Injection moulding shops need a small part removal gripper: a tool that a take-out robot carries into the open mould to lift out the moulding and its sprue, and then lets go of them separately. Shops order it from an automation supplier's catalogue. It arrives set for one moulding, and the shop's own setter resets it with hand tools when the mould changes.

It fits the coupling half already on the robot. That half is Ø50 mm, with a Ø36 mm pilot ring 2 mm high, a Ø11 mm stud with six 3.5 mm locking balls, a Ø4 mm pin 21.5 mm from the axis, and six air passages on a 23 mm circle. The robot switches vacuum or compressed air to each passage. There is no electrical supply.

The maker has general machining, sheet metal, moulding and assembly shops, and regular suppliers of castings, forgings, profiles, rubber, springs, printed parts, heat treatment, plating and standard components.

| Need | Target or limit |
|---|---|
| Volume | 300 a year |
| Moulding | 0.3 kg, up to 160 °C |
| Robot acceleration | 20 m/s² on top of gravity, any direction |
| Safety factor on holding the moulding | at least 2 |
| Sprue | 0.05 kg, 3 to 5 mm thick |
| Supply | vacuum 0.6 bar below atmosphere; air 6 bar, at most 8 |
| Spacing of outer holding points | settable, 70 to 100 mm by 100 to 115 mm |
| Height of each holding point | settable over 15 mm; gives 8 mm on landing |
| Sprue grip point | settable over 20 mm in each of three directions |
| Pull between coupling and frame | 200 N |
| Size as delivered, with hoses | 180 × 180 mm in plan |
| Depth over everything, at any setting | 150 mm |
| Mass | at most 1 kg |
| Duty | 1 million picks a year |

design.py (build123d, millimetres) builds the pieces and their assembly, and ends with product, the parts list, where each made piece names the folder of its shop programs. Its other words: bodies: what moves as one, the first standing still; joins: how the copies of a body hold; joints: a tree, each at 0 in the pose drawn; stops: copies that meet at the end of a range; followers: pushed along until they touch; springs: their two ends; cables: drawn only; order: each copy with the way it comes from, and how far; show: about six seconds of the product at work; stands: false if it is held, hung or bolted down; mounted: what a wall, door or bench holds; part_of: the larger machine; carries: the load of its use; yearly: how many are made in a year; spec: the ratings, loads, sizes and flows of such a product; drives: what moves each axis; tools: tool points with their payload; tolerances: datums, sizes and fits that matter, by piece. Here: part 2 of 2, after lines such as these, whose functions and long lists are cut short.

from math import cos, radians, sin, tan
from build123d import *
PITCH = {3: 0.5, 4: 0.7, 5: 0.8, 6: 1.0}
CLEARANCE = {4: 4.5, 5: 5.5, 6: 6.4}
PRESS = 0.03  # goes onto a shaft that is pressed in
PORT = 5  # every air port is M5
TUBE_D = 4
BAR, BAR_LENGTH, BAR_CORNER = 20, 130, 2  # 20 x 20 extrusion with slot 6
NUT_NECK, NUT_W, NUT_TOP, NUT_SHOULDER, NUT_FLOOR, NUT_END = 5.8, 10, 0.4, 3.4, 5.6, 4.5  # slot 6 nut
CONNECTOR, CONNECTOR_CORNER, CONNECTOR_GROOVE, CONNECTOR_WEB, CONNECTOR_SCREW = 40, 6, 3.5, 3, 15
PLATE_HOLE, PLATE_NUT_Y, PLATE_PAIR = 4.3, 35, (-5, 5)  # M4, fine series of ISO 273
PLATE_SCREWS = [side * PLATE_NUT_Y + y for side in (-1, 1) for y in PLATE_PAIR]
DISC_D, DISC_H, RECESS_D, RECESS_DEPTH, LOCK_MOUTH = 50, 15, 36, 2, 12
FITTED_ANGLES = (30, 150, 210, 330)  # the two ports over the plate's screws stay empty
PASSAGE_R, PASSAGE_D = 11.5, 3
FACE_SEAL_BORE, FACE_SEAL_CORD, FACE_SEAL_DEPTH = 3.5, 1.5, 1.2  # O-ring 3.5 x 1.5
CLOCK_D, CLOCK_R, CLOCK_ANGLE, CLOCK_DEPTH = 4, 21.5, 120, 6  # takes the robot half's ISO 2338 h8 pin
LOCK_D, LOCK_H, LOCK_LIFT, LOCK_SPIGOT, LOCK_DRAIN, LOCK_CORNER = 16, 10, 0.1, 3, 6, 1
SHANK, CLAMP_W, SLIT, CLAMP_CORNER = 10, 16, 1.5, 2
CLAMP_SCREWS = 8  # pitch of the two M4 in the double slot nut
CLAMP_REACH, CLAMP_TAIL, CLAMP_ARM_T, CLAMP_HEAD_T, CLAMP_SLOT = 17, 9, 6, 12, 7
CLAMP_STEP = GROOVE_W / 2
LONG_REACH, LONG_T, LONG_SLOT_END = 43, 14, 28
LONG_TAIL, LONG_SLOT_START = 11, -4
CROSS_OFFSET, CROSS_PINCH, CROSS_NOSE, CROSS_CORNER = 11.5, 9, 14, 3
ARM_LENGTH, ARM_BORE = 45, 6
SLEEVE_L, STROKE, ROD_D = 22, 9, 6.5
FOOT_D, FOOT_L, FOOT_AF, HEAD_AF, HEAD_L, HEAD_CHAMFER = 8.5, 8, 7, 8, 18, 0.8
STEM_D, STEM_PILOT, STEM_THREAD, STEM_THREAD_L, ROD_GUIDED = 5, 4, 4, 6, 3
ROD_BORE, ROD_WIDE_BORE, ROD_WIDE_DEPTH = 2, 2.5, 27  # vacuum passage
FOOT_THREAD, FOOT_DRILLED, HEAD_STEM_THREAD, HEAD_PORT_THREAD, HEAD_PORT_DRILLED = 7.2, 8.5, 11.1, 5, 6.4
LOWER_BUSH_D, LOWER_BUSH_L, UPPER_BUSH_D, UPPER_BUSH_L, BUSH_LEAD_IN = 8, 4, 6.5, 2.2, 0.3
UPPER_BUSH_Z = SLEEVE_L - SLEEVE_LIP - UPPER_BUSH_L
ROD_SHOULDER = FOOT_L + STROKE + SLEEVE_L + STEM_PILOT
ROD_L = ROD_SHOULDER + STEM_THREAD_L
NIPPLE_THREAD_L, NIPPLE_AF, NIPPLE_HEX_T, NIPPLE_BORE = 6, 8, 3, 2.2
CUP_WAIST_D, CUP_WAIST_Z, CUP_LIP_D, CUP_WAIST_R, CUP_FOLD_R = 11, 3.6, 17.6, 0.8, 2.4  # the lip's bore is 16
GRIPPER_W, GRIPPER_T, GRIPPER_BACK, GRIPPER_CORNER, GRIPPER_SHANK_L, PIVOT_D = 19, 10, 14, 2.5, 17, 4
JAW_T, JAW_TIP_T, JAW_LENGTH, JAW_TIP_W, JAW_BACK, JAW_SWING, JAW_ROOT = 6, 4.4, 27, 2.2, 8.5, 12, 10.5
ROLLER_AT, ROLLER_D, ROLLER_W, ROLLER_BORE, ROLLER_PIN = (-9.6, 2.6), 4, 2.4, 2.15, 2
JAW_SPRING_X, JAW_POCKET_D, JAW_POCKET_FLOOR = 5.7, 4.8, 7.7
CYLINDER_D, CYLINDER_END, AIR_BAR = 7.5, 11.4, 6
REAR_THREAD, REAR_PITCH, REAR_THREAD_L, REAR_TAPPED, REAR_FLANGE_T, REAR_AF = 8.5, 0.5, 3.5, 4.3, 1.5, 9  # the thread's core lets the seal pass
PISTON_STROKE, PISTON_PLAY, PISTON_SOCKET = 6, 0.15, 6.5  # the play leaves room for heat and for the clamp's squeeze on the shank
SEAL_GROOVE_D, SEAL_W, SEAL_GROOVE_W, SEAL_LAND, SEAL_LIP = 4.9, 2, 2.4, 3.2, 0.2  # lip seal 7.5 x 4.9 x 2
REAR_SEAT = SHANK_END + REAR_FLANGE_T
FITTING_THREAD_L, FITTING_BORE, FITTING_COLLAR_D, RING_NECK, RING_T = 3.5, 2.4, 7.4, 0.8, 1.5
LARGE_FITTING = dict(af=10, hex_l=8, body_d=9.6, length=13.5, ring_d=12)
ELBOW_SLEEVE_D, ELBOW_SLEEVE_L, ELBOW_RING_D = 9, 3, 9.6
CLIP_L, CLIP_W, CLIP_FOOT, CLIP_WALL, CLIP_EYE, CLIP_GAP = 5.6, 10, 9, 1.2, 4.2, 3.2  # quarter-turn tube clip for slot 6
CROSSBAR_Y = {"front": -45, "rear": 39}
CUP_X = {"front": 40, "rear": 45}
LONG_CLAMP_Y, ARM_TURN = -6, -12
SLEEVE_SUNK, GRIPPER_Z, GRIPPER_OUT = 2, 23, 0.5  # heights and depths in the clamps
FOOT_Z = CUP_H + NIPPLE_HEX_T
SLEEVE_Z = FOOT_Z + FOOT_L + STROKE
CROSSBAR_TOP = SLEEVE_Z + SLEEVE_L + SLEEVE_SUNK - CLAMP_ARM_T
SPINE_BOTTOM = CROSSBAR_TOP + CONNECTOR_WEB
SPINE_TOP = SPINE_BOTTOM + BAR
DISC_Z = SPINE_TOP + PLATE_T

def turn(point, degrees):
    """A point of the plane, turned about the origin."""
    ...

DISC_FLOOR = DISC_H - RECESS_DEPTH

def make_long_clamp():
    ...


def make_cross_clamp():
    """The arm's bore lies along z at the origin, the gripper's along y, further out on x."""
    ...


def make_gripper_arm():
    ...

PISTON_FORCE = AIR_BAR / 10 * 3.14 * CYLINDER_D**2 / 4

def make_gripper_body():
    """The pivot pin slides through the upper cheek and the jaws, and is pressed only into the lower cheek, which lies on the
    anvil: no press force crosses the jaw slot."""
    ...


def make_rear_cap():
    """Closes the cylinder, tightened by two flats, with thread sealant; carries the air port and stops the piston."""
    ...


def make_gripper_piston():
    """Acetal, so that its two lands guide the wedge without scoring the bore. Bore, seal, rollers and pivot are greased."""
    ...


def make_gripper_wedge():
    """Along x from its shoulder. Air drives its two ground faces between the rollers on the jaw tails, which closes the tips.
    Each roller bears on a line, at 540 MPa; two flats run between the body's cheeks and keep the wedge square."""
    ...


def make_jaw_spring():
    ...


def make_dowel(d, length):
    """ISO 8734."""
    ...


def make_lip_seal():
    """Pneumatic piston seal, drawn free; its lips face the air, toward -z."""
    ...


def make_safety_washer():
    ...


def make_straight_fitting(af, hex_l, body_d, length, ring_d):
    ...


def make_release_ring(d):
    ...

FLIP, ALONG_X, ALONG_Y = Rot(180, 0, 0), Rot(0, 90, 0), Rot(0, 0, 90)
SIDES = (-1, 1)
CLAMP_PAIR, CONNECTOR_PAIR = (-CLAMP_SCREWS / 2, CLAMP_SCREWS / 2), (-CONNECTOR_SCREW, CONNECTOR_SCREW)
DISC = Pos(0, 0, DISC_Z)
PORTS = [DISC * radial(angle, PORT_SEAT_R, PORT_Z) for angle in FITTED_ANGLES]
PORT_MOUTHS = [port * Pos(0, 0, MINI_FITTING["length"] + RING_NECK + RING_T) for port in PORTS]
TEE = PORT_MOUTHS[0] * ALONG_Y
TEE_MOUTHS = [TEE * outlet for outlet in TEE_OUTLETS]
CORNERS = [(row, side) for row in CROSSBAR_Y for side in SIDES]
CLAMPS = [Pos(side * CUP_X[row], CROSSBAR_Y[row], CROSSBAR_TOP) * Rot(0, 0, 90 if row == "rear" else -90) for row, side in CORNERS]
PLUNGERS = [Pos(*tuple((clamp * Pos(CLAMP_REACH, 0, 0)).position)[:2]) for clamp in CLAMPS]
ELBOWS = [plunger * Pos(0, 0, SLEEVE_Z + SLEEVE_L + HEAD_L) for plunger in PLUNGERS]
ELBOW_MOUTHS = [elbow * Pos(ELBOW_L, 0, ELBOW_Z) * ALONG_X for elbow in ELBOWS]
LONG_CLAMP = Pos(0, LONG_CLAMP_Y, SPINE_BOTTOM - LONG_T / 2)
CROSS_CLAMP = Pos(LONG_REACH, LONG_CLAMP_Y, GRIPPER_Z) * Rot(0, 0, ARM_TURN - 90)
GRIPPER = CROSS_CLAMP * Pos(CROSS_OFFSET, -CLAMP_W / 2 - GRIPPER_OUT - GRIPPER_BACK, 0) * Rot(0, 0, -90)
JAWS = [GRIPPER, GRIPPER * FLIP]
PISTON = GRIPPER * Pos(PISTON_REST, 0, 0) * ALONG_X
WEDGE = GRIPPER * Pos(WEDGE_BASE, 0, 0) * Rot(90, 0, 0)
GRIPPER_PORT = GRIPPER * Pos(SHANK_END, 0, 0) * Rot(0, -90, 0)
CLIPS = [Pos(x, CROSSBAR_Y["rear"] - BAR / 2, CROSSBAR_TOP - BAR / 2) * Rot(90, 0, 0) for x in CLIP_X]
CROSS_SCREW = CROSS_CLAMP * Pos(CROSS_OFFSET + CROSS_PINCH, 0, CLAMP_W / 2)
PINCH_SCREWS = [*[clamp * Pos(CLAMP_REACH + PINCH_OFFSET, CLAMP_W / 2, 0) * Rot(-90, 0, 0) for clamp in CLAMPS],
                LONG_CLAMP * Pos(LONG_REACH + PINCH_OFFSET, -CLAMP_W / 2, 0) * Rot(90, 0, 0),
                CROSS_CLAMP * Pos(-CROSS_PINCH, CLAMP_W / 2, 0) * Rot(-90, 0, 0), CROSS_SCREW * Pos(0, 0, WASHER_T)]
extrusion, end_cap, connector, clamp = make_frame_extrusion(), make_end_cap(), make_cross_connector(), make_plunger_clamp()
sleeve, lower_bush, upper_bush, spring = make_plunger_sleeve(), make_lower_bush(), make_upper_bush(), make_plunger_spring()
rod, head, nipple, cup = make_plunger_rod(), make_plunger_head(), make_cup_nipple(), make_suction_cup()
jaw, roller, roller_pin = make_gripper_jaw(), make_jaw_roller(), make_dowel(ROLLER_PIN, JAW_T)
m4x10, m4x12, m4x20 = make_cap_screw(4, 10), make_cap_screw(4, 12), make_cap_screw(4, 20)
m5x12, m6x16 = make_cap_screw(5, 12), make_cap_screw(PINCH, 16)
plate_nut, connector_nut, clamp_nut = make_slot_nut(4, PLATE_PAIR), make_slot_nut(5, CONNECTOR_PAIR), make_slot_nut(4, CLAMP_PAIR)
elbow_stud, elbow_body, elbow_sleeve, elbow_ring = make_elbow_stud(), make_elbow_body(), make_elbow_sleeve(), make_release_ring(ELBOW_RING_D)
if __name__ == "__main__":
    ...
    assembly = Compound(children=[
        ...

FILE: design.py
        *[place * clamp for place in CLAMPS],  # Plunger clamp
        *[place * Pos(0, y, CLAMP_ARM_T) * m4x12 for place in CLAMPS for y in CLAMP_PAIR],  # Clamp screw
        *[place * ALONG_Y * clamp_nut for place in (*CLAMPS, LONG_CLAMP * Pos(0, 0, LONG_T / 2) * FLIP)],  # Clamp nut
        *[place * m6x16 for place in PINCH_SCREWS],  # Pinch screw
        *[place * Pos(0, 0, SLEEVE_Z) * sleeve for place in PLUNGERS],  # Plunger sleeve
        *[place * Pos(0, 0, SLEEVE_Z) * lower_bush for place in PLUNGERS],  # Lower bush
        *[place * Pos(0, 0, SLEEVE_Z + UPPER_BUSH_Z) * upper_bush for place in PLUNGERS],  # Upper bush
        *[place * Pos(0, 0, SLEEVE_Z + ROD_GUIDED) * spring for place in PLUNGERS],  # Plunger spring
        *[place * Pos(0, 0, FOOT_Z) * rod for place in PLUNGERS],  # Plunger rod
        *[place * Pos(0, 0, SLEEVE_Z + SLEEVE_L) * head for place in PLUNGERS],  # Plunger head
        *[place * Pos(0, 0, FOOT_Z) * nipple for place in PLUNGERS],  # Cup nipple
        *[place * cup for place in PLUNGERS],  # Suction cup
        *[place * elbow_stud for place in ELBOWS],  # Elbow stud
        *[place * elbow_body for place in ELBOWS],  # Elbow body
        *[place * elbow_sleeve for place in ELBOW_MOUTHS],  # Elbow sleeve
        *[place * Pos(0, 0, ELBOW_SLEEVE_L) * elbow_ring for place in ELBOW_MOUTHS],  # Elbow ring
        LONG_CLAMP * make_long_clamp(),  # Long clamp-1
        *[LONG_CLAMP * Pos(0, y, -LONG_T / 2) * FLIP * m4x20 for y in CLAMP_PAIR],  # Long clamp screw
        CROSS_CLAMP * Pos(0, 0, -CLAMP_W / 2) * make_gripper_arm(),  # Gripper arm-1
        CROSS_CLAMP * make_cross_clamp(),  # Cross clamp-1
        CROSS_SCREW * make_safety_washer(),  # Safety washer-1
        GRIPPER * make_gripper_body(),  # Gripper body-1
        GRIPPER * Pos(REAR_SEAT, 0, 0) * ALONG_X * make_rear_cap(),  # Rear cap-1
        PISTON * make_gripper_piston(),  # Gripper piston-1
        WEDGE * make_gripper_wedge(),  # Gripper wedge-1
        PISTON * Pos(0, 0, SEAL_LAND + SEAL_GROOVE_W - SEAL_W) * make_lip_seal(),  # Piston seal-1
        GRIPPER * Pos(0, 0, -GRIPPER_T / 2) * make_dowel(PIVOT_D, GRIPPER_T),  # Pivot pin-1
        *[place * jaw for place in JAWS],  # Gripper jaw
        *[place * Pos(*ROLLER_AT) * roller for place in JAWS],  # Jaw roller
        *[place * Pos(*ROLLER_AT, -JAW_T / 2) * roller_pin for place in JAWS],  # Roller pin
        GRIPPER * Pos(JAW_SPRING_X, JAW_POCKET_FLOOR, 0) * Rot(90, 0, 0) * make_jaw_spring(),  # Jaw spring-1
        GRIPPER_PORT * make_straight_fitting(**LARGE_FITTING),  # Gripper fitting-1
        GRIPPER_PORT * Pos(0, 0, LARGE_FITTING["length"]) * make_release_ring(LARGE_FITTING["ring_d"]),  # Gripper fitting ring-1
    ])


# ================================================================ product
def named(piece, *numbers):
    return [f"{piece}-{n}" for n in numbers]


def spot(place, x=0, y=0, z=0):
    """A point of a placed piece, in the tool's frame."""
    return [round(v, 4) for v in (place * Pos(x, y, z)).position]


def way(place, x=0, y=0, z=0):
    """A direction of a placed piece, in the tool's frame."""
    return [round(v, 6) for v in (place * Pos(x, y, z)).position - place.position]


def put(copies, side=None, travel=None):
    copies = [copies] if isinstance(copies, str) else copies
    return {"put": copies, "from": side, "travel": travel} if side else {"put": copies}


def made(folder, material, finish):
    return {"folder": folder, "material": material, "finish": finish}


def thread(male, d, start, end, pitch=None):
    return {"male": male, "d": d, "pitch": pitch or PITCH[d], "from": start, "to": end}


def slot_nut(name, d, grams, places):
    return {"bought": name, "material": "steel", "finish": "zinc steel", "grams": grams,
            "threads": [thread(False, d, [x, 0, -NUT_TOP], [x, 0, -NUT_FLOOR]) for x in places]}


def fitting_part(unit, material, finish, grams, stud=False):
    threads = {"threads": [thread(True, PORT, [0, 0, 0], [0, 0, -FITTING_THREAD_L])]} if stud else {}
    return {"bought": unit, "material": material, "finish": finish, "grams": grams, **threads}


UP, DOWN, RIGHT, LEFT, BACK, FRONT = [0, 0, 1], [0, 0, -1], [1, 0, 0], [-1, 0, 0], [0, 1, 0], [0, -1, 0]
ALUMINIUM, BLACK, BLUE, NICKEL = "aluminium 6061-T6", "#1c1c1e anodised aluminium", "#1f78c8 plastic", "nickel"
MINI, LARGE, ELBOW = "mini push-in fitting M5 for 4 mm tube", "push-in fitting M5 for 4 mm tube", "push-in swivel elbow M5 for 4 mm tube"
CUPS = [f"{row} {'left' if side < 0 else 'right'}" for row, side in CORNERS]
ELBOW_PARTS = ("Elbow stud", "Elbow body", "Elbow sleeve", "Elbow ring")

pieces = {
    "Frame extrusion": made("frame_extrusion", "aluminium 6063-T6", "aluminium"),
    "End cap": {**made("end_cap", "PA6", "black plastic"), "flexible": True},  # only the two halves of its peg spring, and their ribs flatten
    "Cross connector": made("cross_connector", ALUMINIUM, "aluminium"),
    "Adapter plate": made("adapter_plate", ALUMINIUM, "aluminium"),
    "Coupling disc": {**made("coupling_disc", ALUMINIUM, "#2b2d4a anodised aluminium"), "inside": "aluminium"},
    "Lock bush": made("lock_bush", "bearing steel 100Cr6", "blackened steel"),
    "Plunger clamp": made("plunger_clamp", ALUMINIUM, "aluminium"),
    "Plunger sleeve": made("plunger_sleeve", "aluminium 7075-T6", "#8e1f2a anodised aluminium"),
    "Lower bush": made("lower_bush", "phosphor bronze", "bronze"),
    "Upper bush": made("upper_bush", "phosphor bronze", "bronze"),
    "Plunger spring": made("plunger_spring", "spring steel", "steel"),
    "Plunger rod": {**made("plunger_rod", "free-cutting steel 11SMnPb30", "blackened steel"),
                    "threads": [thread(True, STEM_THREAD, [0, 0, ROD_SHOULDER], [0, 0, ROD_L]), thread(False, PORT, [0, 0, 0], [0, 0, FOOT_THREAD])]},
    "Plunger head": {**made("plunger_head", ALUMINIUM, "aluminium"),
                     "threads": [thread(False, STEM_THREAD, [0, 0, STEM_PILOT], [0, 0, HEAD_STEM_THREAD]), thread(False, PORT, [0, 0, HEAD_L], [0, 0, HEAD_L - HEAD_PORT_THREAD])]},
    "Cup nipple": {**made("cup_nipple", "brass C360", NICKEL), "threads": [thread(True, PORT, [0, 0, 0], [0, 0, NIPPLE_THREAD_L])]},
    "Suction cup": made("suction_cup", "silicone", "#1668b8 rubber"),  # bears 200 C, for mouldings of up to 160 C
    "Long clamp": made("long_clamp", ALUMINIUM, "aluminium"),
    "Gripper arm": made("gripper_arm", ALUMINIUM, "aluminium"),
    "Cross clamp": made("cross_clamp", ALUMINIUM, "aluminium"),
    "Gripper body": {**made("gripper_body", "aluminium 7075-T6", BLACK),
                     "threads": [thread(False, REAR_THREAD, [REAR_SEAT, 0, 0], [REAR_SEAT + REAR_TAPPED, 0, 0], REAR_PITCH)]},
    "Rear cap": {**made("rear_cap", ALUMINIUM, BLACK),
                 "threads": [thread(True, REAR_THREAD, [0, 0, 0], [0, 0, REAR_THREAD_L], REAR_PITCH), thread(False, PORT, [0, 0, -REAR_FLANGE_T], [0, 0, REAR_THREAD_L])]},
    "Gripper piston": made("gripper_piston", "acetal (POM)", "white plastic"),
    "Gripper wedge": made("gripper_wedge", "bearing steel 100Cr6", "steel"),
    "Gripper jaw": made("gripper_jaw", ALUMINIUM, BLACK),
    "Jaw roller": made("jaw_roller", "bearing steel 100Cr6", "steel"),
    "Jaw spring": made("jaw_spring", "spring steel", "steel"),
    "Plate screw": {"bought": "ISO4762 M4x10", "finish": "zinc steel"},
    "Clamp screw": {"bought": "ISO4762 M4x12", "finish": "zinc steel"},
    "Long clamp screw": {"bought": "ISO4762 M4x20", "finish": "zinc steel"},
    "Connector screw": {"bought": "ISO4762 M5x12", "finish": "zinc steel"},
    "Pinch screw": {"bought": "ISO4762 M6x16", "finish": "zinc steel"},
    "Pivot pin": {"bought": "hardened dowel ISO 8734 4 m6 x 10", "material": "hardened steel", "finish": "steel", "grams": 1},
    "Roller pin": {"bought": "hardened dowel ISO 8734 2 m6 x 6", "material": "hardened steel", "finish": "steel", "grams": 0.15},  # shut in by the body's cheeks
    "Port O-ring": {"bought": "ORING 3.5x1.5", "material": "rubber NBR"},
    "Piston seal": {"bought": "low-friction pneumatic piston lip seal 7.5 x 4.9 x 2, drag under 1.5 N greased", "material": "rubber NBR", "finish": "black rubber", "grams": 0.05},
    "Safety washer": {"bought": "ribbed safety washer S6, 6.4 x 10 x 0.7", "material": "steel", "finish": "zinc steel", "grams": 0.3},
    "Plate nut": slot_nut("T-slot nut, slot 6, 2 x M4 at 10", 4, 4.9, PLATE_PAIR),
    "Connector nut": slot_nut("T-slot nut, slot 6, 2 x M5 at 30", 5, 11, CONNECTOR_PAIR),
    "Clamp nut": slot_nut("T-slot nut, slot 6, 2 x M4 at 8", 4, 4.2, CLAMP_PAIR),
    "Port fitting": fitting_part(MINI, "brass", NICKEL, 3, stud=True),
    "Port fitting ring": fitting_part(MINI, "acetal (POM)", BLUE, 0.2),
    "Gripper fitting": fitting_part(LARGE, "brass", NICKEL, 5, stud=True),
    "Gripper fitting ring": fitting_part(LARGE, "acetal (POM)", BLUE, 0.3),
    "Elbow stud": fitting_part(ELBOW, "brass", NICKEL, 5.5, stud=True),
    "Elbow body": fitting_part(ELBOW, "PBT-GF30", "black plastic", 1.6),
    "Elbow sleeve": fitting_part(ELBOW, "brass", NICKEL, 0.7),
    "Elbow ring": fitting_part(ELBOW, "acetal (POM)", BLUE, 0.2),
    "Run tee": fitting_part("push-in run tee with 4 mm stem for 4 mm tube", "PBT-GF30", "black plastic", 3.4),
    "Tube clip": {"bought": "quarter-turn clip for slot 6 and 4 mm tube", "material": "PA6", "finish": "black plastic", "grams": 0.3},
}

bodies = {"coupling": ["Coupling disc-1"], "spine": ["Frame extrusion-1", *named("End cap", 1, 2)]}
joints, stops, springs = [], [], []
joins = [["Lock bush-1", "Coupling disc-1", "press"], ["Pivot pin-1", "Gripper body-1", "press"], ["Gripper arm-1", "Cross clamp-1", "clamp"],
         ["Gripper wedge-1", "Gripper piston-1", "press"], *[[clip, "Frame extrusion-3", "clamp"] for clip in named("Tube clip", 1, 2)],
         *[[f"End cap-{k + 1}", f"Frame extrusion-{k // 2 + 1}", "clamp"] for k in range(6)],  # the split peg springs outward in the core
         *[[f"Port O-ring-{k}", "Coupling disc-1", "press"] for k in range(1, 7)],
         ["Run tee-1", "Port fitting-1", "press"]]  # its stem is held by the fitting's collet, which the ring releases


def slide(name, on, moves, at, axis, low, high, **more):
    """A slide whose ends are (travel, the two copies that meet there)."""
    joints.append({"name": name, "type": "slide", "on": on, "moves": moves, "at": at, "axis": axis, "range": [low[0], high[0]], **more})
    stops.extend({"joint": name, "at": travel, "between": copies} for travel, *copies in (low, high))


# Settings: each is made with its screws loose, and is held by friction once they are tight. All screws take medium thread lock.
# The pinch screws' 2 N m hold over 1 kN and are set with a torque key: more dents a sleeve. The crossbars are centred before the
# plate covers their screws, and the cups are set at their clamps, from above. The arm's pinch screw is tightened before the front
# crossbar goes on; later it and the long clamp's screws take a ball-end key.
TORQUES = {"Plate screw": 2, "Clamp screw": 1.2, "Long clamp screw": 1.2, "Connector screw": 4, "Pinch screw": 2}  # N m
SLOT_PLAY, LEAST_GRIP = (CLEARANCE[4] - 4) / 2, 6
SPINE_FORWARD, SPINE_BACK = 18.7, BAR_LENGTH / 2 - PLATE_SCREWS[-1] - NUT_END
slide("spine along", "coupling", "spine", [0, 0, SPINE_TOP], BACK, (-SPINE_FORWARD, "Run tee-1", "Elbow body-4"), (SPINE_BACK, "Plate nut-1", "End cap-1"),
      holds_by=["Adapter plate-1", "Frame extrusion-1"])
for k, (row, y) in enumerate(CROSSBAR_Y.items()):
    bar, cross = f"Frame extrusion-{k + 2}", f"Cross connector-{k + 1}"
    bodies[f"{row} connector"] = [cross, *named("Connector screw", *range(4 * k + 1, 4 * k + 5)), *named("Connector nut", 2 * k + 1, 2 * k + 2)]
    bodies[f"{row} crossbar"] = [bar, *named("End cap", 2 * k + 3, 2 * k + 4)]
    outward = BAR_LENGTH / 2 - abs(y) - CONNECTOR_SCREW - NUT_END
    inward = abs(y - LONG_CLAMP_Y) - CONNECTOR / 2 - CLAMP_W / 2
    slide(f"{row} crossbar along", "spine", f"{row} connector", [0, y, SPINE_BOTTOM], BACK if k else FRONT, (-inward, cross, "Long clamp-1"),
          (outward, f"Connector nut-{2 * k + 2}", f"End cap-{k + 1}"), holds_by=[cross, "Frame extrusion-1"])
    across = CUP_X[row] - CLAMP_W / 2 - CONNECTOR / 2
    slide(f"{row} crossbar across", f"{row} connector", f"{row} crossbar", [0, y, CROSSBAR_TOP], RIGHT, (-across, f"Plunger clamp-{2 * k + 2}", cross),
          (across, f"Plunger clamp-{2 * k + 1}", cross), holds_by=[cross, bar])

for n, (name, (row, side), plunger) in enumerate(zip(CUPS, CORNERS, PLUNGERS), 1):
    k = list(CROSSBAR_Y).index(row)
    holder, sleeve_n, rod_n = f"Plunger clamp-{n}", f"Plunger sleeve-{n}", f"Plunger rod-{n}"
    bodies[f"{name} nut"] = [f"Clamp nut-{n}", *named("Clamp screw", 2 * n - 1, 2 * n)]
    bodies[f"{name} clamp"] = [holder, f"Pinch screw-{n}"]
    bodies[f"{name} sleeve"] = [sleeve_n, f"Lower bush-{n}", f"Upper bush-{n}", f"Plunger spring-{n}"]
    bodies[f"{name} rod"] = [rod_n, *[f"{piece}-{n}" for piece in ("Plunger head", "Cup nipple", "Suction cup", *ELBOW_PARTS)]]
    joins += [[f"Lower bush-{n}", sleeve_n, "press"], [f"Upper bush-{n}", sleeve_n, "press"], [f"Suction cup-{n}", f"Cup nipple-{n}", "press"],
              [f"Plunger head-{n}", rod_n, "glue"],  # anaerobic compound on the stem's seat and on the thread
              [f"Elbow body-{n}", f"Elbow stud-{n}", "press"]]  # the elbow is captive in its stud and swivels stiffly
    slide(f"{name} clamp", f"{row} crossbar", f"{name} nut", spot(CLAMPS[n - 1]), [side, 0, 0],
          (CONNECTOR / 2 + CLAMP_W / 2 - CUP_X[row], holder, f"Cross connector-{k + 1}"),
          (BAR_LENGTH / 2 - CLAMP_SCREWS / 2 - NUT_END - CUP_X[row], f"Clamp nut-{n}", f"End cap-{2 * k + (3 if side > 0 else 4)}"), holds_by=[f"Clamp nut-{n}", f"Frame extrusion-{k + 2}"])
    slide(f"{name} reach", f"{name} nut", f"{name} clamp", spot(CLAMPS[n - 1]), way(CLAMPS[n - 1], 1), (BAR / 2 - CLAMP_STEP, holder, f"Frame extrusion-{k + 2}"),
          (CLAMP_SLOT / 2 + SLOT_PLAY, holder, f"Clamp screw-{2 * n}"), holds_by=[holder, f"Clamp screw-{2 * n}"])
    # Drawn at its lowest setting; the sleeve pulls out once the elbow is off. Sleeve and rod are round and also turn, the rod
    # freely as far as its tube lets it, which sets nothing and passes no torque from one to the other
    joints.append({"name": f"{name} height", "type": "slide", "on": f"{name} clamp", "moves": f"{name} sleeve", "at": spot(plunger, z=CROSSBAR_TOP), "axis": UP,
                   "range": [0, SLEEVE_L + SLEEVE_SUNK - LEAST_GRIP], "comes_out": True, "holds_by": [holder, sleeve_n]})
    slide(f"{name} plunger", f"{name} sleeve", f"{name} rod", spot(plunger, z=SLEEVE_Z), UP, (0, f"Plunger head-{n}", sleeve_n), (STROKE, rod_n, f"Lower bush-{n}"))
    springs.append({"copy": f"Plunger spring-{n}", "from": [f"{name} rod", spot(plunger, z=SLEEVE_Z + ROD_GUIDED)], "to": [f"{name} sleeve", spot(plunger, z=SLEEVE_Z + UPPER_BUSH_Z)]})

bodies["long clamp nut"] = ["Clamp nut-5", *named("Long clamp screw", 1, 2)]
bodies["long clamp"] = ["Long clamp-1", "Pinch screw-5"]
bodies["arm"] = ["Gripper arm-1", "Cross clamp-1", *named("Pinch screw", 6, 7), "Safety washer-1"]
bodies["gripper"] = ["Gripper body-1", "Rear cap-1", "Pivot pin-1", "Jaw spring-1", "Gripper fitting-1", "Gripper fitting ring-1"]
bodies["piston"] = ["Gripper piston-1", "Gripper wedge-1", "Piston seal-1"]
bodies["rear crossbar"] += named("Tube clip", 1, 2)
ROOM = [y - LONG_CLAMP_Y - side * (CONNECTOR + CLAMP_W) / 2 for y, side in zip(CROSSBAR_Y.values(), SIDES)]
slide("long clamp along", "spine", "long clamp nut", [0, LONG_CLAMP_Y, SPINE_BOTTOM], BACK, (ROOM[0], "Long clamp-1", "Cross connector-1"),
      (ROOM[1], "Long clamp-1", "Cross connector-2"), holds_by=["Clamp nut-5", "Frame extrusion-1"])
slide("long clamp across", "long clamp nut", "long clamp", [0, LONG_CLAMP_Y, SPINE_BOTTOM], RIGHT, (-LONG_SLOT_END - SLOT_PLAY, "Long clamp-1", "Long clamp screw-1"),
      (SLOT_PLAY - LONG_SLOT_START, "Long clamp-1", "Long clamp screw-1"), holds_by=["Long clamp-1", "Long clamp screw-1"])
ARM_FREE = SPINE_BOTTOM - LONG_T - GRIPPER_Z - CLAMP_W / 2
ARM_HELD, ARM_SWING = ARM_LENGTH - CLAMP_W - ARM_FREE, [-274, 74]  # either way, until the jaws near the front right plunger
joints += [
    {"name": "arm", "type": "turn-slide", "on": "long clamp", "moves": "arm", "at": spot(LONG_CLAMP, LONG_REACH), "axis": UP,
     "range": {"slide": [LEAST_GRIP - ARM_HELD, ARM_FREE], "turn": ARM_SWING}, "comes_out": True, "holds_by": ["Long clamp-1", "Gripper arm-1"]},
    # The shank can also be shifted by a millimetre along its bore
    {"name": "gripper roll", "type": "hinge", "on": "arm", "moves": "gripper", "at": spot(CROSS_CLAMP, CROSS_OFFSET), "axis": way(GRIPPER, 1),
     "holds_by": ["Cross clamp-1", "Gripper body-1"]},
    {"name": "piston", "type": "slide", "on": "gripper", "moves": "piston", "at": spot(PISTON), "axis": way(GRIPPER, 1), "range": [0, PISTON_STROKE]}]
stops += [{"joint": "arm.slide", "at": ARM_FREE, "between": ["Cross clamp-1", "Long clamp-1"]},
          {"joint": "piston", "at": 0, "between": ["Gripper piston-1", "Rear cap-1"]},
          {"joint": "piston", "at": PISTON_STROKE, "between": ["Gripper piston-1", "Gripper body-1"]}]
JAW_NAMES = ("front jaw", "rear jaw")
for n, (name, place) in enumerate(zip(JAW_NAMES, JAWS), 1):
    bodies[name], bodies[f"{name} roller"] = [f"Gripper jaw-{n}", f"Roller pin-{n}"], [f"Jaw roller-{n}"]
    joints += [{"name": name, "type": "hinge", "on": "gripper", "moves": name, "at": spot(GRIPPER), "axis": way(place, z=-1), "range": [0, JAW_SWING]},
               {"name": f"{name} roller", "type": "hinge", "on": name, "moves": f"{name} roller", "at": spot(place, *ROLLER_AT), "axis": way(place, z=1)}]
springs.append({"copy": "Jaw spring-1", **{end: [name, spot(place, JAW_SPRING_X, JAW_POCKET_FLOOR)] for end, name, place in zip(("from", "to"), JAW_NAMES, JAWS)}})


def tube(*through):
    return {"d": TUBE_D, "finish": "#2a7fd0 plastic", "through": [list(point) for point in through]}


def at_port(angle):
    mouth = PORT_MOUTHS[FITTED_ANGLES.index(angle)]
    return "coupling", spot(mouth), way(mouth, z=1)


def at_tee(n):
    return "coupling", spot(TEE_MOUTHS[n], z=RING_NECK + RING_T), way(TEE_MOUTHS[n], z=1)


def via(x, y, heading):
    """A point of a tube's free loop, between the heights of ports and elbows."""
    return "coupling", [x, y, LOOP_Z], way(Rot(0, 0, heading), 1)


def at_clip(n, x):
    return "rear crossbar", spot(CLIPS[n], x, z=CLIP_EYE), RIGHT


def at_elbow(n):
    return f"{CUPS[n]} rod", spot(ELBOW_MOUTHS[n], z=OUTLET_L), LEFT


# Supply: the robot's valves switch four lines through the coupling. From there on they are 4 x 0.75 polyurethane tubes, cut to
# length once the tool is set. Vacuum of 60% reaches the front cups from the ports at 210 and 330 degrees, and both rear cups
# through the tee at 30 degrees. Air at 6 bar reaches the gripper from the port at 150 degrees, clipped along the rear crossbar;
# when the robot vents that line, the jaw spring opens the jaws and pushes the piston back. Nothing on the tool is electric.
OUTLET_L, LOOP_Z = ELBOW_SLEEVE_L + RING_NECK + RING_T, DISC_Z + 10
TUBE_Y, TUBE_Z = CROSSBAR_Y["rear"] - BAR / 2 - CLIP_EYE, CROSSBAR_TOP - BAR / 2 - 1.5  # it dips under the connector's screw
cables = [
    tube(at_port(210), via(-40, -37, 290), via(-14, -40, 50), via(9, -58, 230), at_elbow(0)),
    tube(at_port(330), via(71, -44, 290), at_elbow(1)),
    tube(at_tee(1), via(13, 68, 120), via(1, 75, 180), via(-12, 66, 245), at_elbow(2)),  # the bow is slack for the plunger's stroke and the settings
    tube(at_tee(0), via(64, 31, 350), via(78, 43, 90), at_elbow(3)),
    tube(at_port(150), ("rear crossbar", [-53, TUBE_Y, 71], DOWN), at_clip(0, -CLIP_L / 2), ("rear crossbar", [0, TUBE_Y, TUBE_Z], RIGHT), at_clip(1, CLIP_L / 2),
         ("arm", [80, -6, 31], [0, -0.87, -0.5]), ("gripper", spot(GRIPPER_PORT, z=LARGE_FITTING["length"] + RING_NECK + RING_T), way(GRIPPER_PORT, z=-1))),
]

order = []
for n in range(1, 5):
    order.append({"group": f"plunger {n}", "steps": [
        put(f"Plunger sleeve-{n}"), put(f"Upper bush-{n}", DOWN, 25), put(f"Lower bush-{n}", DOWN, 8), put(f"Plunger spring-{n}", DOWN, 25),
        put(f"Plunger rod-{n}", DOWN, 35), put(f"Plunger head-{n}", UP, 10), put(f"Cup nipple-{n}", DOWN, 10), put(f"Suction cup-{n}", DOWN, 12)]})
    order.append({"group": f"holder {n}", "steps": [
        put(f"Plunger clamp-{n}"), put(f"@plunger {n}", DOWN, 32), put(f"Pinch screw-{n}", way(PINCH_SCREWS[n - 1], z=1), 18),
        put([f"{piece}-{n}" for piece in ELBOW_PARTS], UP, 8)]})
for n, place in enumerate(JAWS, 1):
    order.append({"group": f"jaw {n}", "steps": [put(f"Gripper jaw-{n}"), put(f"Jaw roller-{n}", way(place, y=-1), 8), put(f"Roller pin-{n}", way(place, z=1), 10)]})
TAIL = way(GRIPPER, -1)
order += [
    {"group": "piston", "steps": [put("Gripper piston-1"), put("Gripper wedge-1", way(GRIPPER, 1), 8), put("Piston seal-1", TAIL, 7)]},
    {"group": "gripper", "steps": [
        put("Gripper body-1"), put("@piston", TAIL, 25), put("Rear cap-1", TAIL, 8), put("@jaw 1", way(GRIPPER, y=1), 20), put("Jaw spring-1", way(GRIPPER, y=-1), 20),
        put("@jaw 2", way(GRIPPER, y=-1), 20), put("Pivot pin-1", UP, 14)]},
    {"group": "arm", "steps": [
        put("Cross clamp-1"), put("Gripper arm-1", UP, 20), put("Pinch screw-6", TAIL, 20), put("@gripper", way(GRIPPER, 1), 22), put("Safety washer-1", UP, 5),
        put("Pinch screw-7", UP, 20), put(["Gripper fitting-1", "Gripper fitting ring-1"], TAIL, 8)]},
    {"group": "coupling", "steps": [
        put("Coupling disc-1"), put("Lock bush-1", DOWN, 14), put(named("Port O-ring", *range(1, 7)), UP, 6), put("Adapter plate-1", DOWN, 8),
        put(named("Plate screw", 5, 6, 7, 8), DOWN, 14)]}]
for k, row in enumerate(CROSSBAR_Y):
    order.append({"group": f"{row} crossbar", "steps": [
        put(f"Frame extrusion-{k + 2}"), put(f"Connector nut-{2 * k + 1}", LEFT, 90),
        put(f"Cross connector-{k + 1}", UP, 10), put(named("Connector screw", 4 * k + 1, 4 * k + 2), UP, 16),
        put(f"Clamp nut-{2 * k + 1}", LEFT, 40), put(f"Clamp nut-{2 * k + 2}", RIGHT, 40),
        put(f"End cap-{2 * k + 3}", RIGHT, 10), put(f"End cap-{2 * k + 4}", LEFT, 10)]})

order += [
    put("Frame extrusion-1"), put("Clamp nut-5", FRONT, 75), put("Long clamp-1", DOWN, 10), put(named("Long clamp screw", 1, 2), DOWN, 24),
    put("@arm", DOWN, 20), put("Pinch screw-5", FRONT, 20),
    put("Connector nut-2", FRONT, 45), put("@front crossbar", DOWN, 12), put(named("Connector screw", 3, 4), DOWN, 16),
    put("Connector nut-4", BACK, 50), put("@rear crossbar", DOWN, 12), put(named("Connector screw", 7, 8), DOWN, 16),
    put("Plate nut-1", FRONT, 45), put("Plate nut-2", BACK, 45),
    put("@coupling", UP, 12), put(named("Plate screw", 1, 2, 3, 4), UP, 14), put("End cap-1", FRONT, 10), put("End cap-2", BACK, 10),
    *[put([f"Port fitting-{n}", f"Port fitting ring-{n}"], way(port, z=1), 8) for n, port in enumerate(PORTS, 1)],
    *[put(f"@holder {n}", way(clamp, 1), 25) for n, clamp in enumerate(CLAMPS, 1)], put(named("Clamp screw", *range(1, 9)), UP, 16),
    put("Run tee-1", way(TEE, z=1), 15),
    *[{**put(f"Tube clip-{n}", FRONT, 4), "turn": {"at": spot(clip), "axis": FRONT, "angle": 90}} for n, clip in enumerate(CLIPS, 1)]]


def plungers(travel):
    return {f"{name} plunger": travel for name in CUPS}


PAYLOAD, SPRUE = 0.3, 0.05  # kg
LIFTING = 20  # m/s2 on top of gravity: the full payload then asks 9 N of the cups, which hold 48 N along their axis and 24 N across it
COUPLING_LOAD, CLOSING_FORCE, GRIP_AT = 200, 28, 16  # N; the closing force is that of both jaws, 16 mm from the pivot
MOST_BAR, VACUUM_BAR = 8, -0.6
SETTING = {**{f"{name} clamp": 8 for name in CUPS}, "rear crossbar along": 5, "long clamp along": 3, "arm.turn": 12, "gripper roll": 45}
flows = [
    *[{"of": "air", "bar": AIR_BAR if angle == 150 else VACUUM_BAR, "in": spot(DISC, *turn((PASSAGE_R, 0), angle), DISC_FLOOR - FACE_SEAL_DEPTH), "out": spot(mouth), "bore": ROD_BORE}
      for angle, mouth in [(30, TEE_MOUTHS[0]), (30, TEE_MOUTHS[1]), *zip(FITTED_ANGLES[1:], PORT_MOUTHS[1:])]],
    *[{"of": "air", "bar": VACUUM_BAR, "in": spot(plunger, z=CUP_WAIST_Z), "out": spot(mouth), "bore": ROD_BORE} for plunger, mouth in zip(PLUNGERS, ELBOW_MOUTHS)],
    {"of": "air", "bar": AIR_BAR, "in": spot(GRIPPER_PORT, z=LARGE_FITTING["length"]), "out": spot(PISTON, z=-0.5), "bore": ROD_BORE}]

product = {
    "name": "Injection moulding take-out gripper",
    "yearly": 300,
    "pieces": pieces, "bodies": bodies, "joins": joins, "joints": joints, "stops": stops, "springs": springs, "cables": cables, "order": order,
    "followers": [{"joint": name, "between": [f"Jaw roller-{n}", "Gripper wedge-1"], "toward": -1} for n, name in enumerate(JAW_NAMES, 1)],
    # The cylinder is single-acting: these forces close the jaws, and the spring's 4 to 7 N at the piston open them
    "drives": [{"joint": "piston", "by": ["Gripper body-1", "Gripper piston-1"], "rated": round(0.9 * PISTON_FORCE), "peak": round(PISTON_FORCE), "speed": 300}],
    # The four cups share the moulding, which is listed on one of them
    "tools": [{"on": "Suction cup-1", "at": spot(PLUNGERS[0]), "payload_kg": PAYLOAD}, {"on": "Gripper jaw-1", "at": spot(GRIPPER, GRIP_AT), "payload_kg": SPRUE}],
    "show": [{"move": SETTING, "seconds": 1.4}, {"move": plungers(STROKE), "seconds": 1}, {"move": {"piston": PISTON_STROKE}, "seconds": 0.7},
             {"move": plungers(0), "seconds": 1}, {"move": {"piston": 0}, "seconds": 0.7}, {"move": dict.fromkeys(SETTING, 0), "seconds": 1.2}],
    "carries": [{"on": named("Suction cup", 1, 2, 3, 4), "newtons": round(PAYLOAD * (9.8 + LIFTING))}],
    "tolerances": {
        "Plunger sleeve": {"features": [{"at": [LOWER_BUSH_D / 2, 0, LOWER_BUSH_L / 2], "size": "H7"}, {"at": [UPPER_BUSH_D / 2, 0, UPPER_BUSH_Z + 1], "size": "H7"}]},
        "Lower bush": {"features": [{"at": [(LOWER_BUSH_D + PRESS) / 2, 0, 1], "size": "js7"}]},
        "Upper bush": {"features": [{"at": [(UPPER_BUSH_D + PRESS) / 2, 0, 1], "size": "js7"}]},
        "Coupling disc": {"datums": [[0, CLOCK_R, DISC_H]],
                          "features": [{"at": [LOCK_D / 2, 0, LOCK_H - 2], "size": "H7"}, {"at": [(LOCK_D + LOCK_MOUTH) / 4, 0, LOCK_H], "place": 0.05}]},
        "Gripper body": {"features": [{"at": [-GRIPPER_BACK - 2, CYLINDER_D / 2, 0], "size": "H8", "ra": 0.8}]}},
    # The coupling's robot half, with its lock and its own fittings, holds the disc by the lock bush and is not drawn
    "stands": False, "mounted": ["Coupling disc-1"], "part_of": "take-out robot of an injection moulding machine",
    "spec": {
        "grams": 800,
        "mates": [["Coupling disc-1", f"PCD {2 * PASSAGE_R:g}"], ["Coupling disc-1", "M5"]],  # the robot half's six air passages, and the two spare ports
        "screw_torques": TORQUES,
        "work": [{"drive": "piston", "by": "fluid", "out": "front jaw", "travel": JAW_SWING, "newtons": round(CLOSING_FORCE / 2 * GRIP_AT), "rated": round(PISTON_FORCE)}],
        "loads": [{"on": "Frame extrusion-1", "newtons": COUPLING_LOAD, "way": DOWN}, {"in": "Gripper body-1", "bar": MOST_BAR}, {"in": "Coupling disc-1", "bar": MOST_BAR}],
        "flows": flows},
}
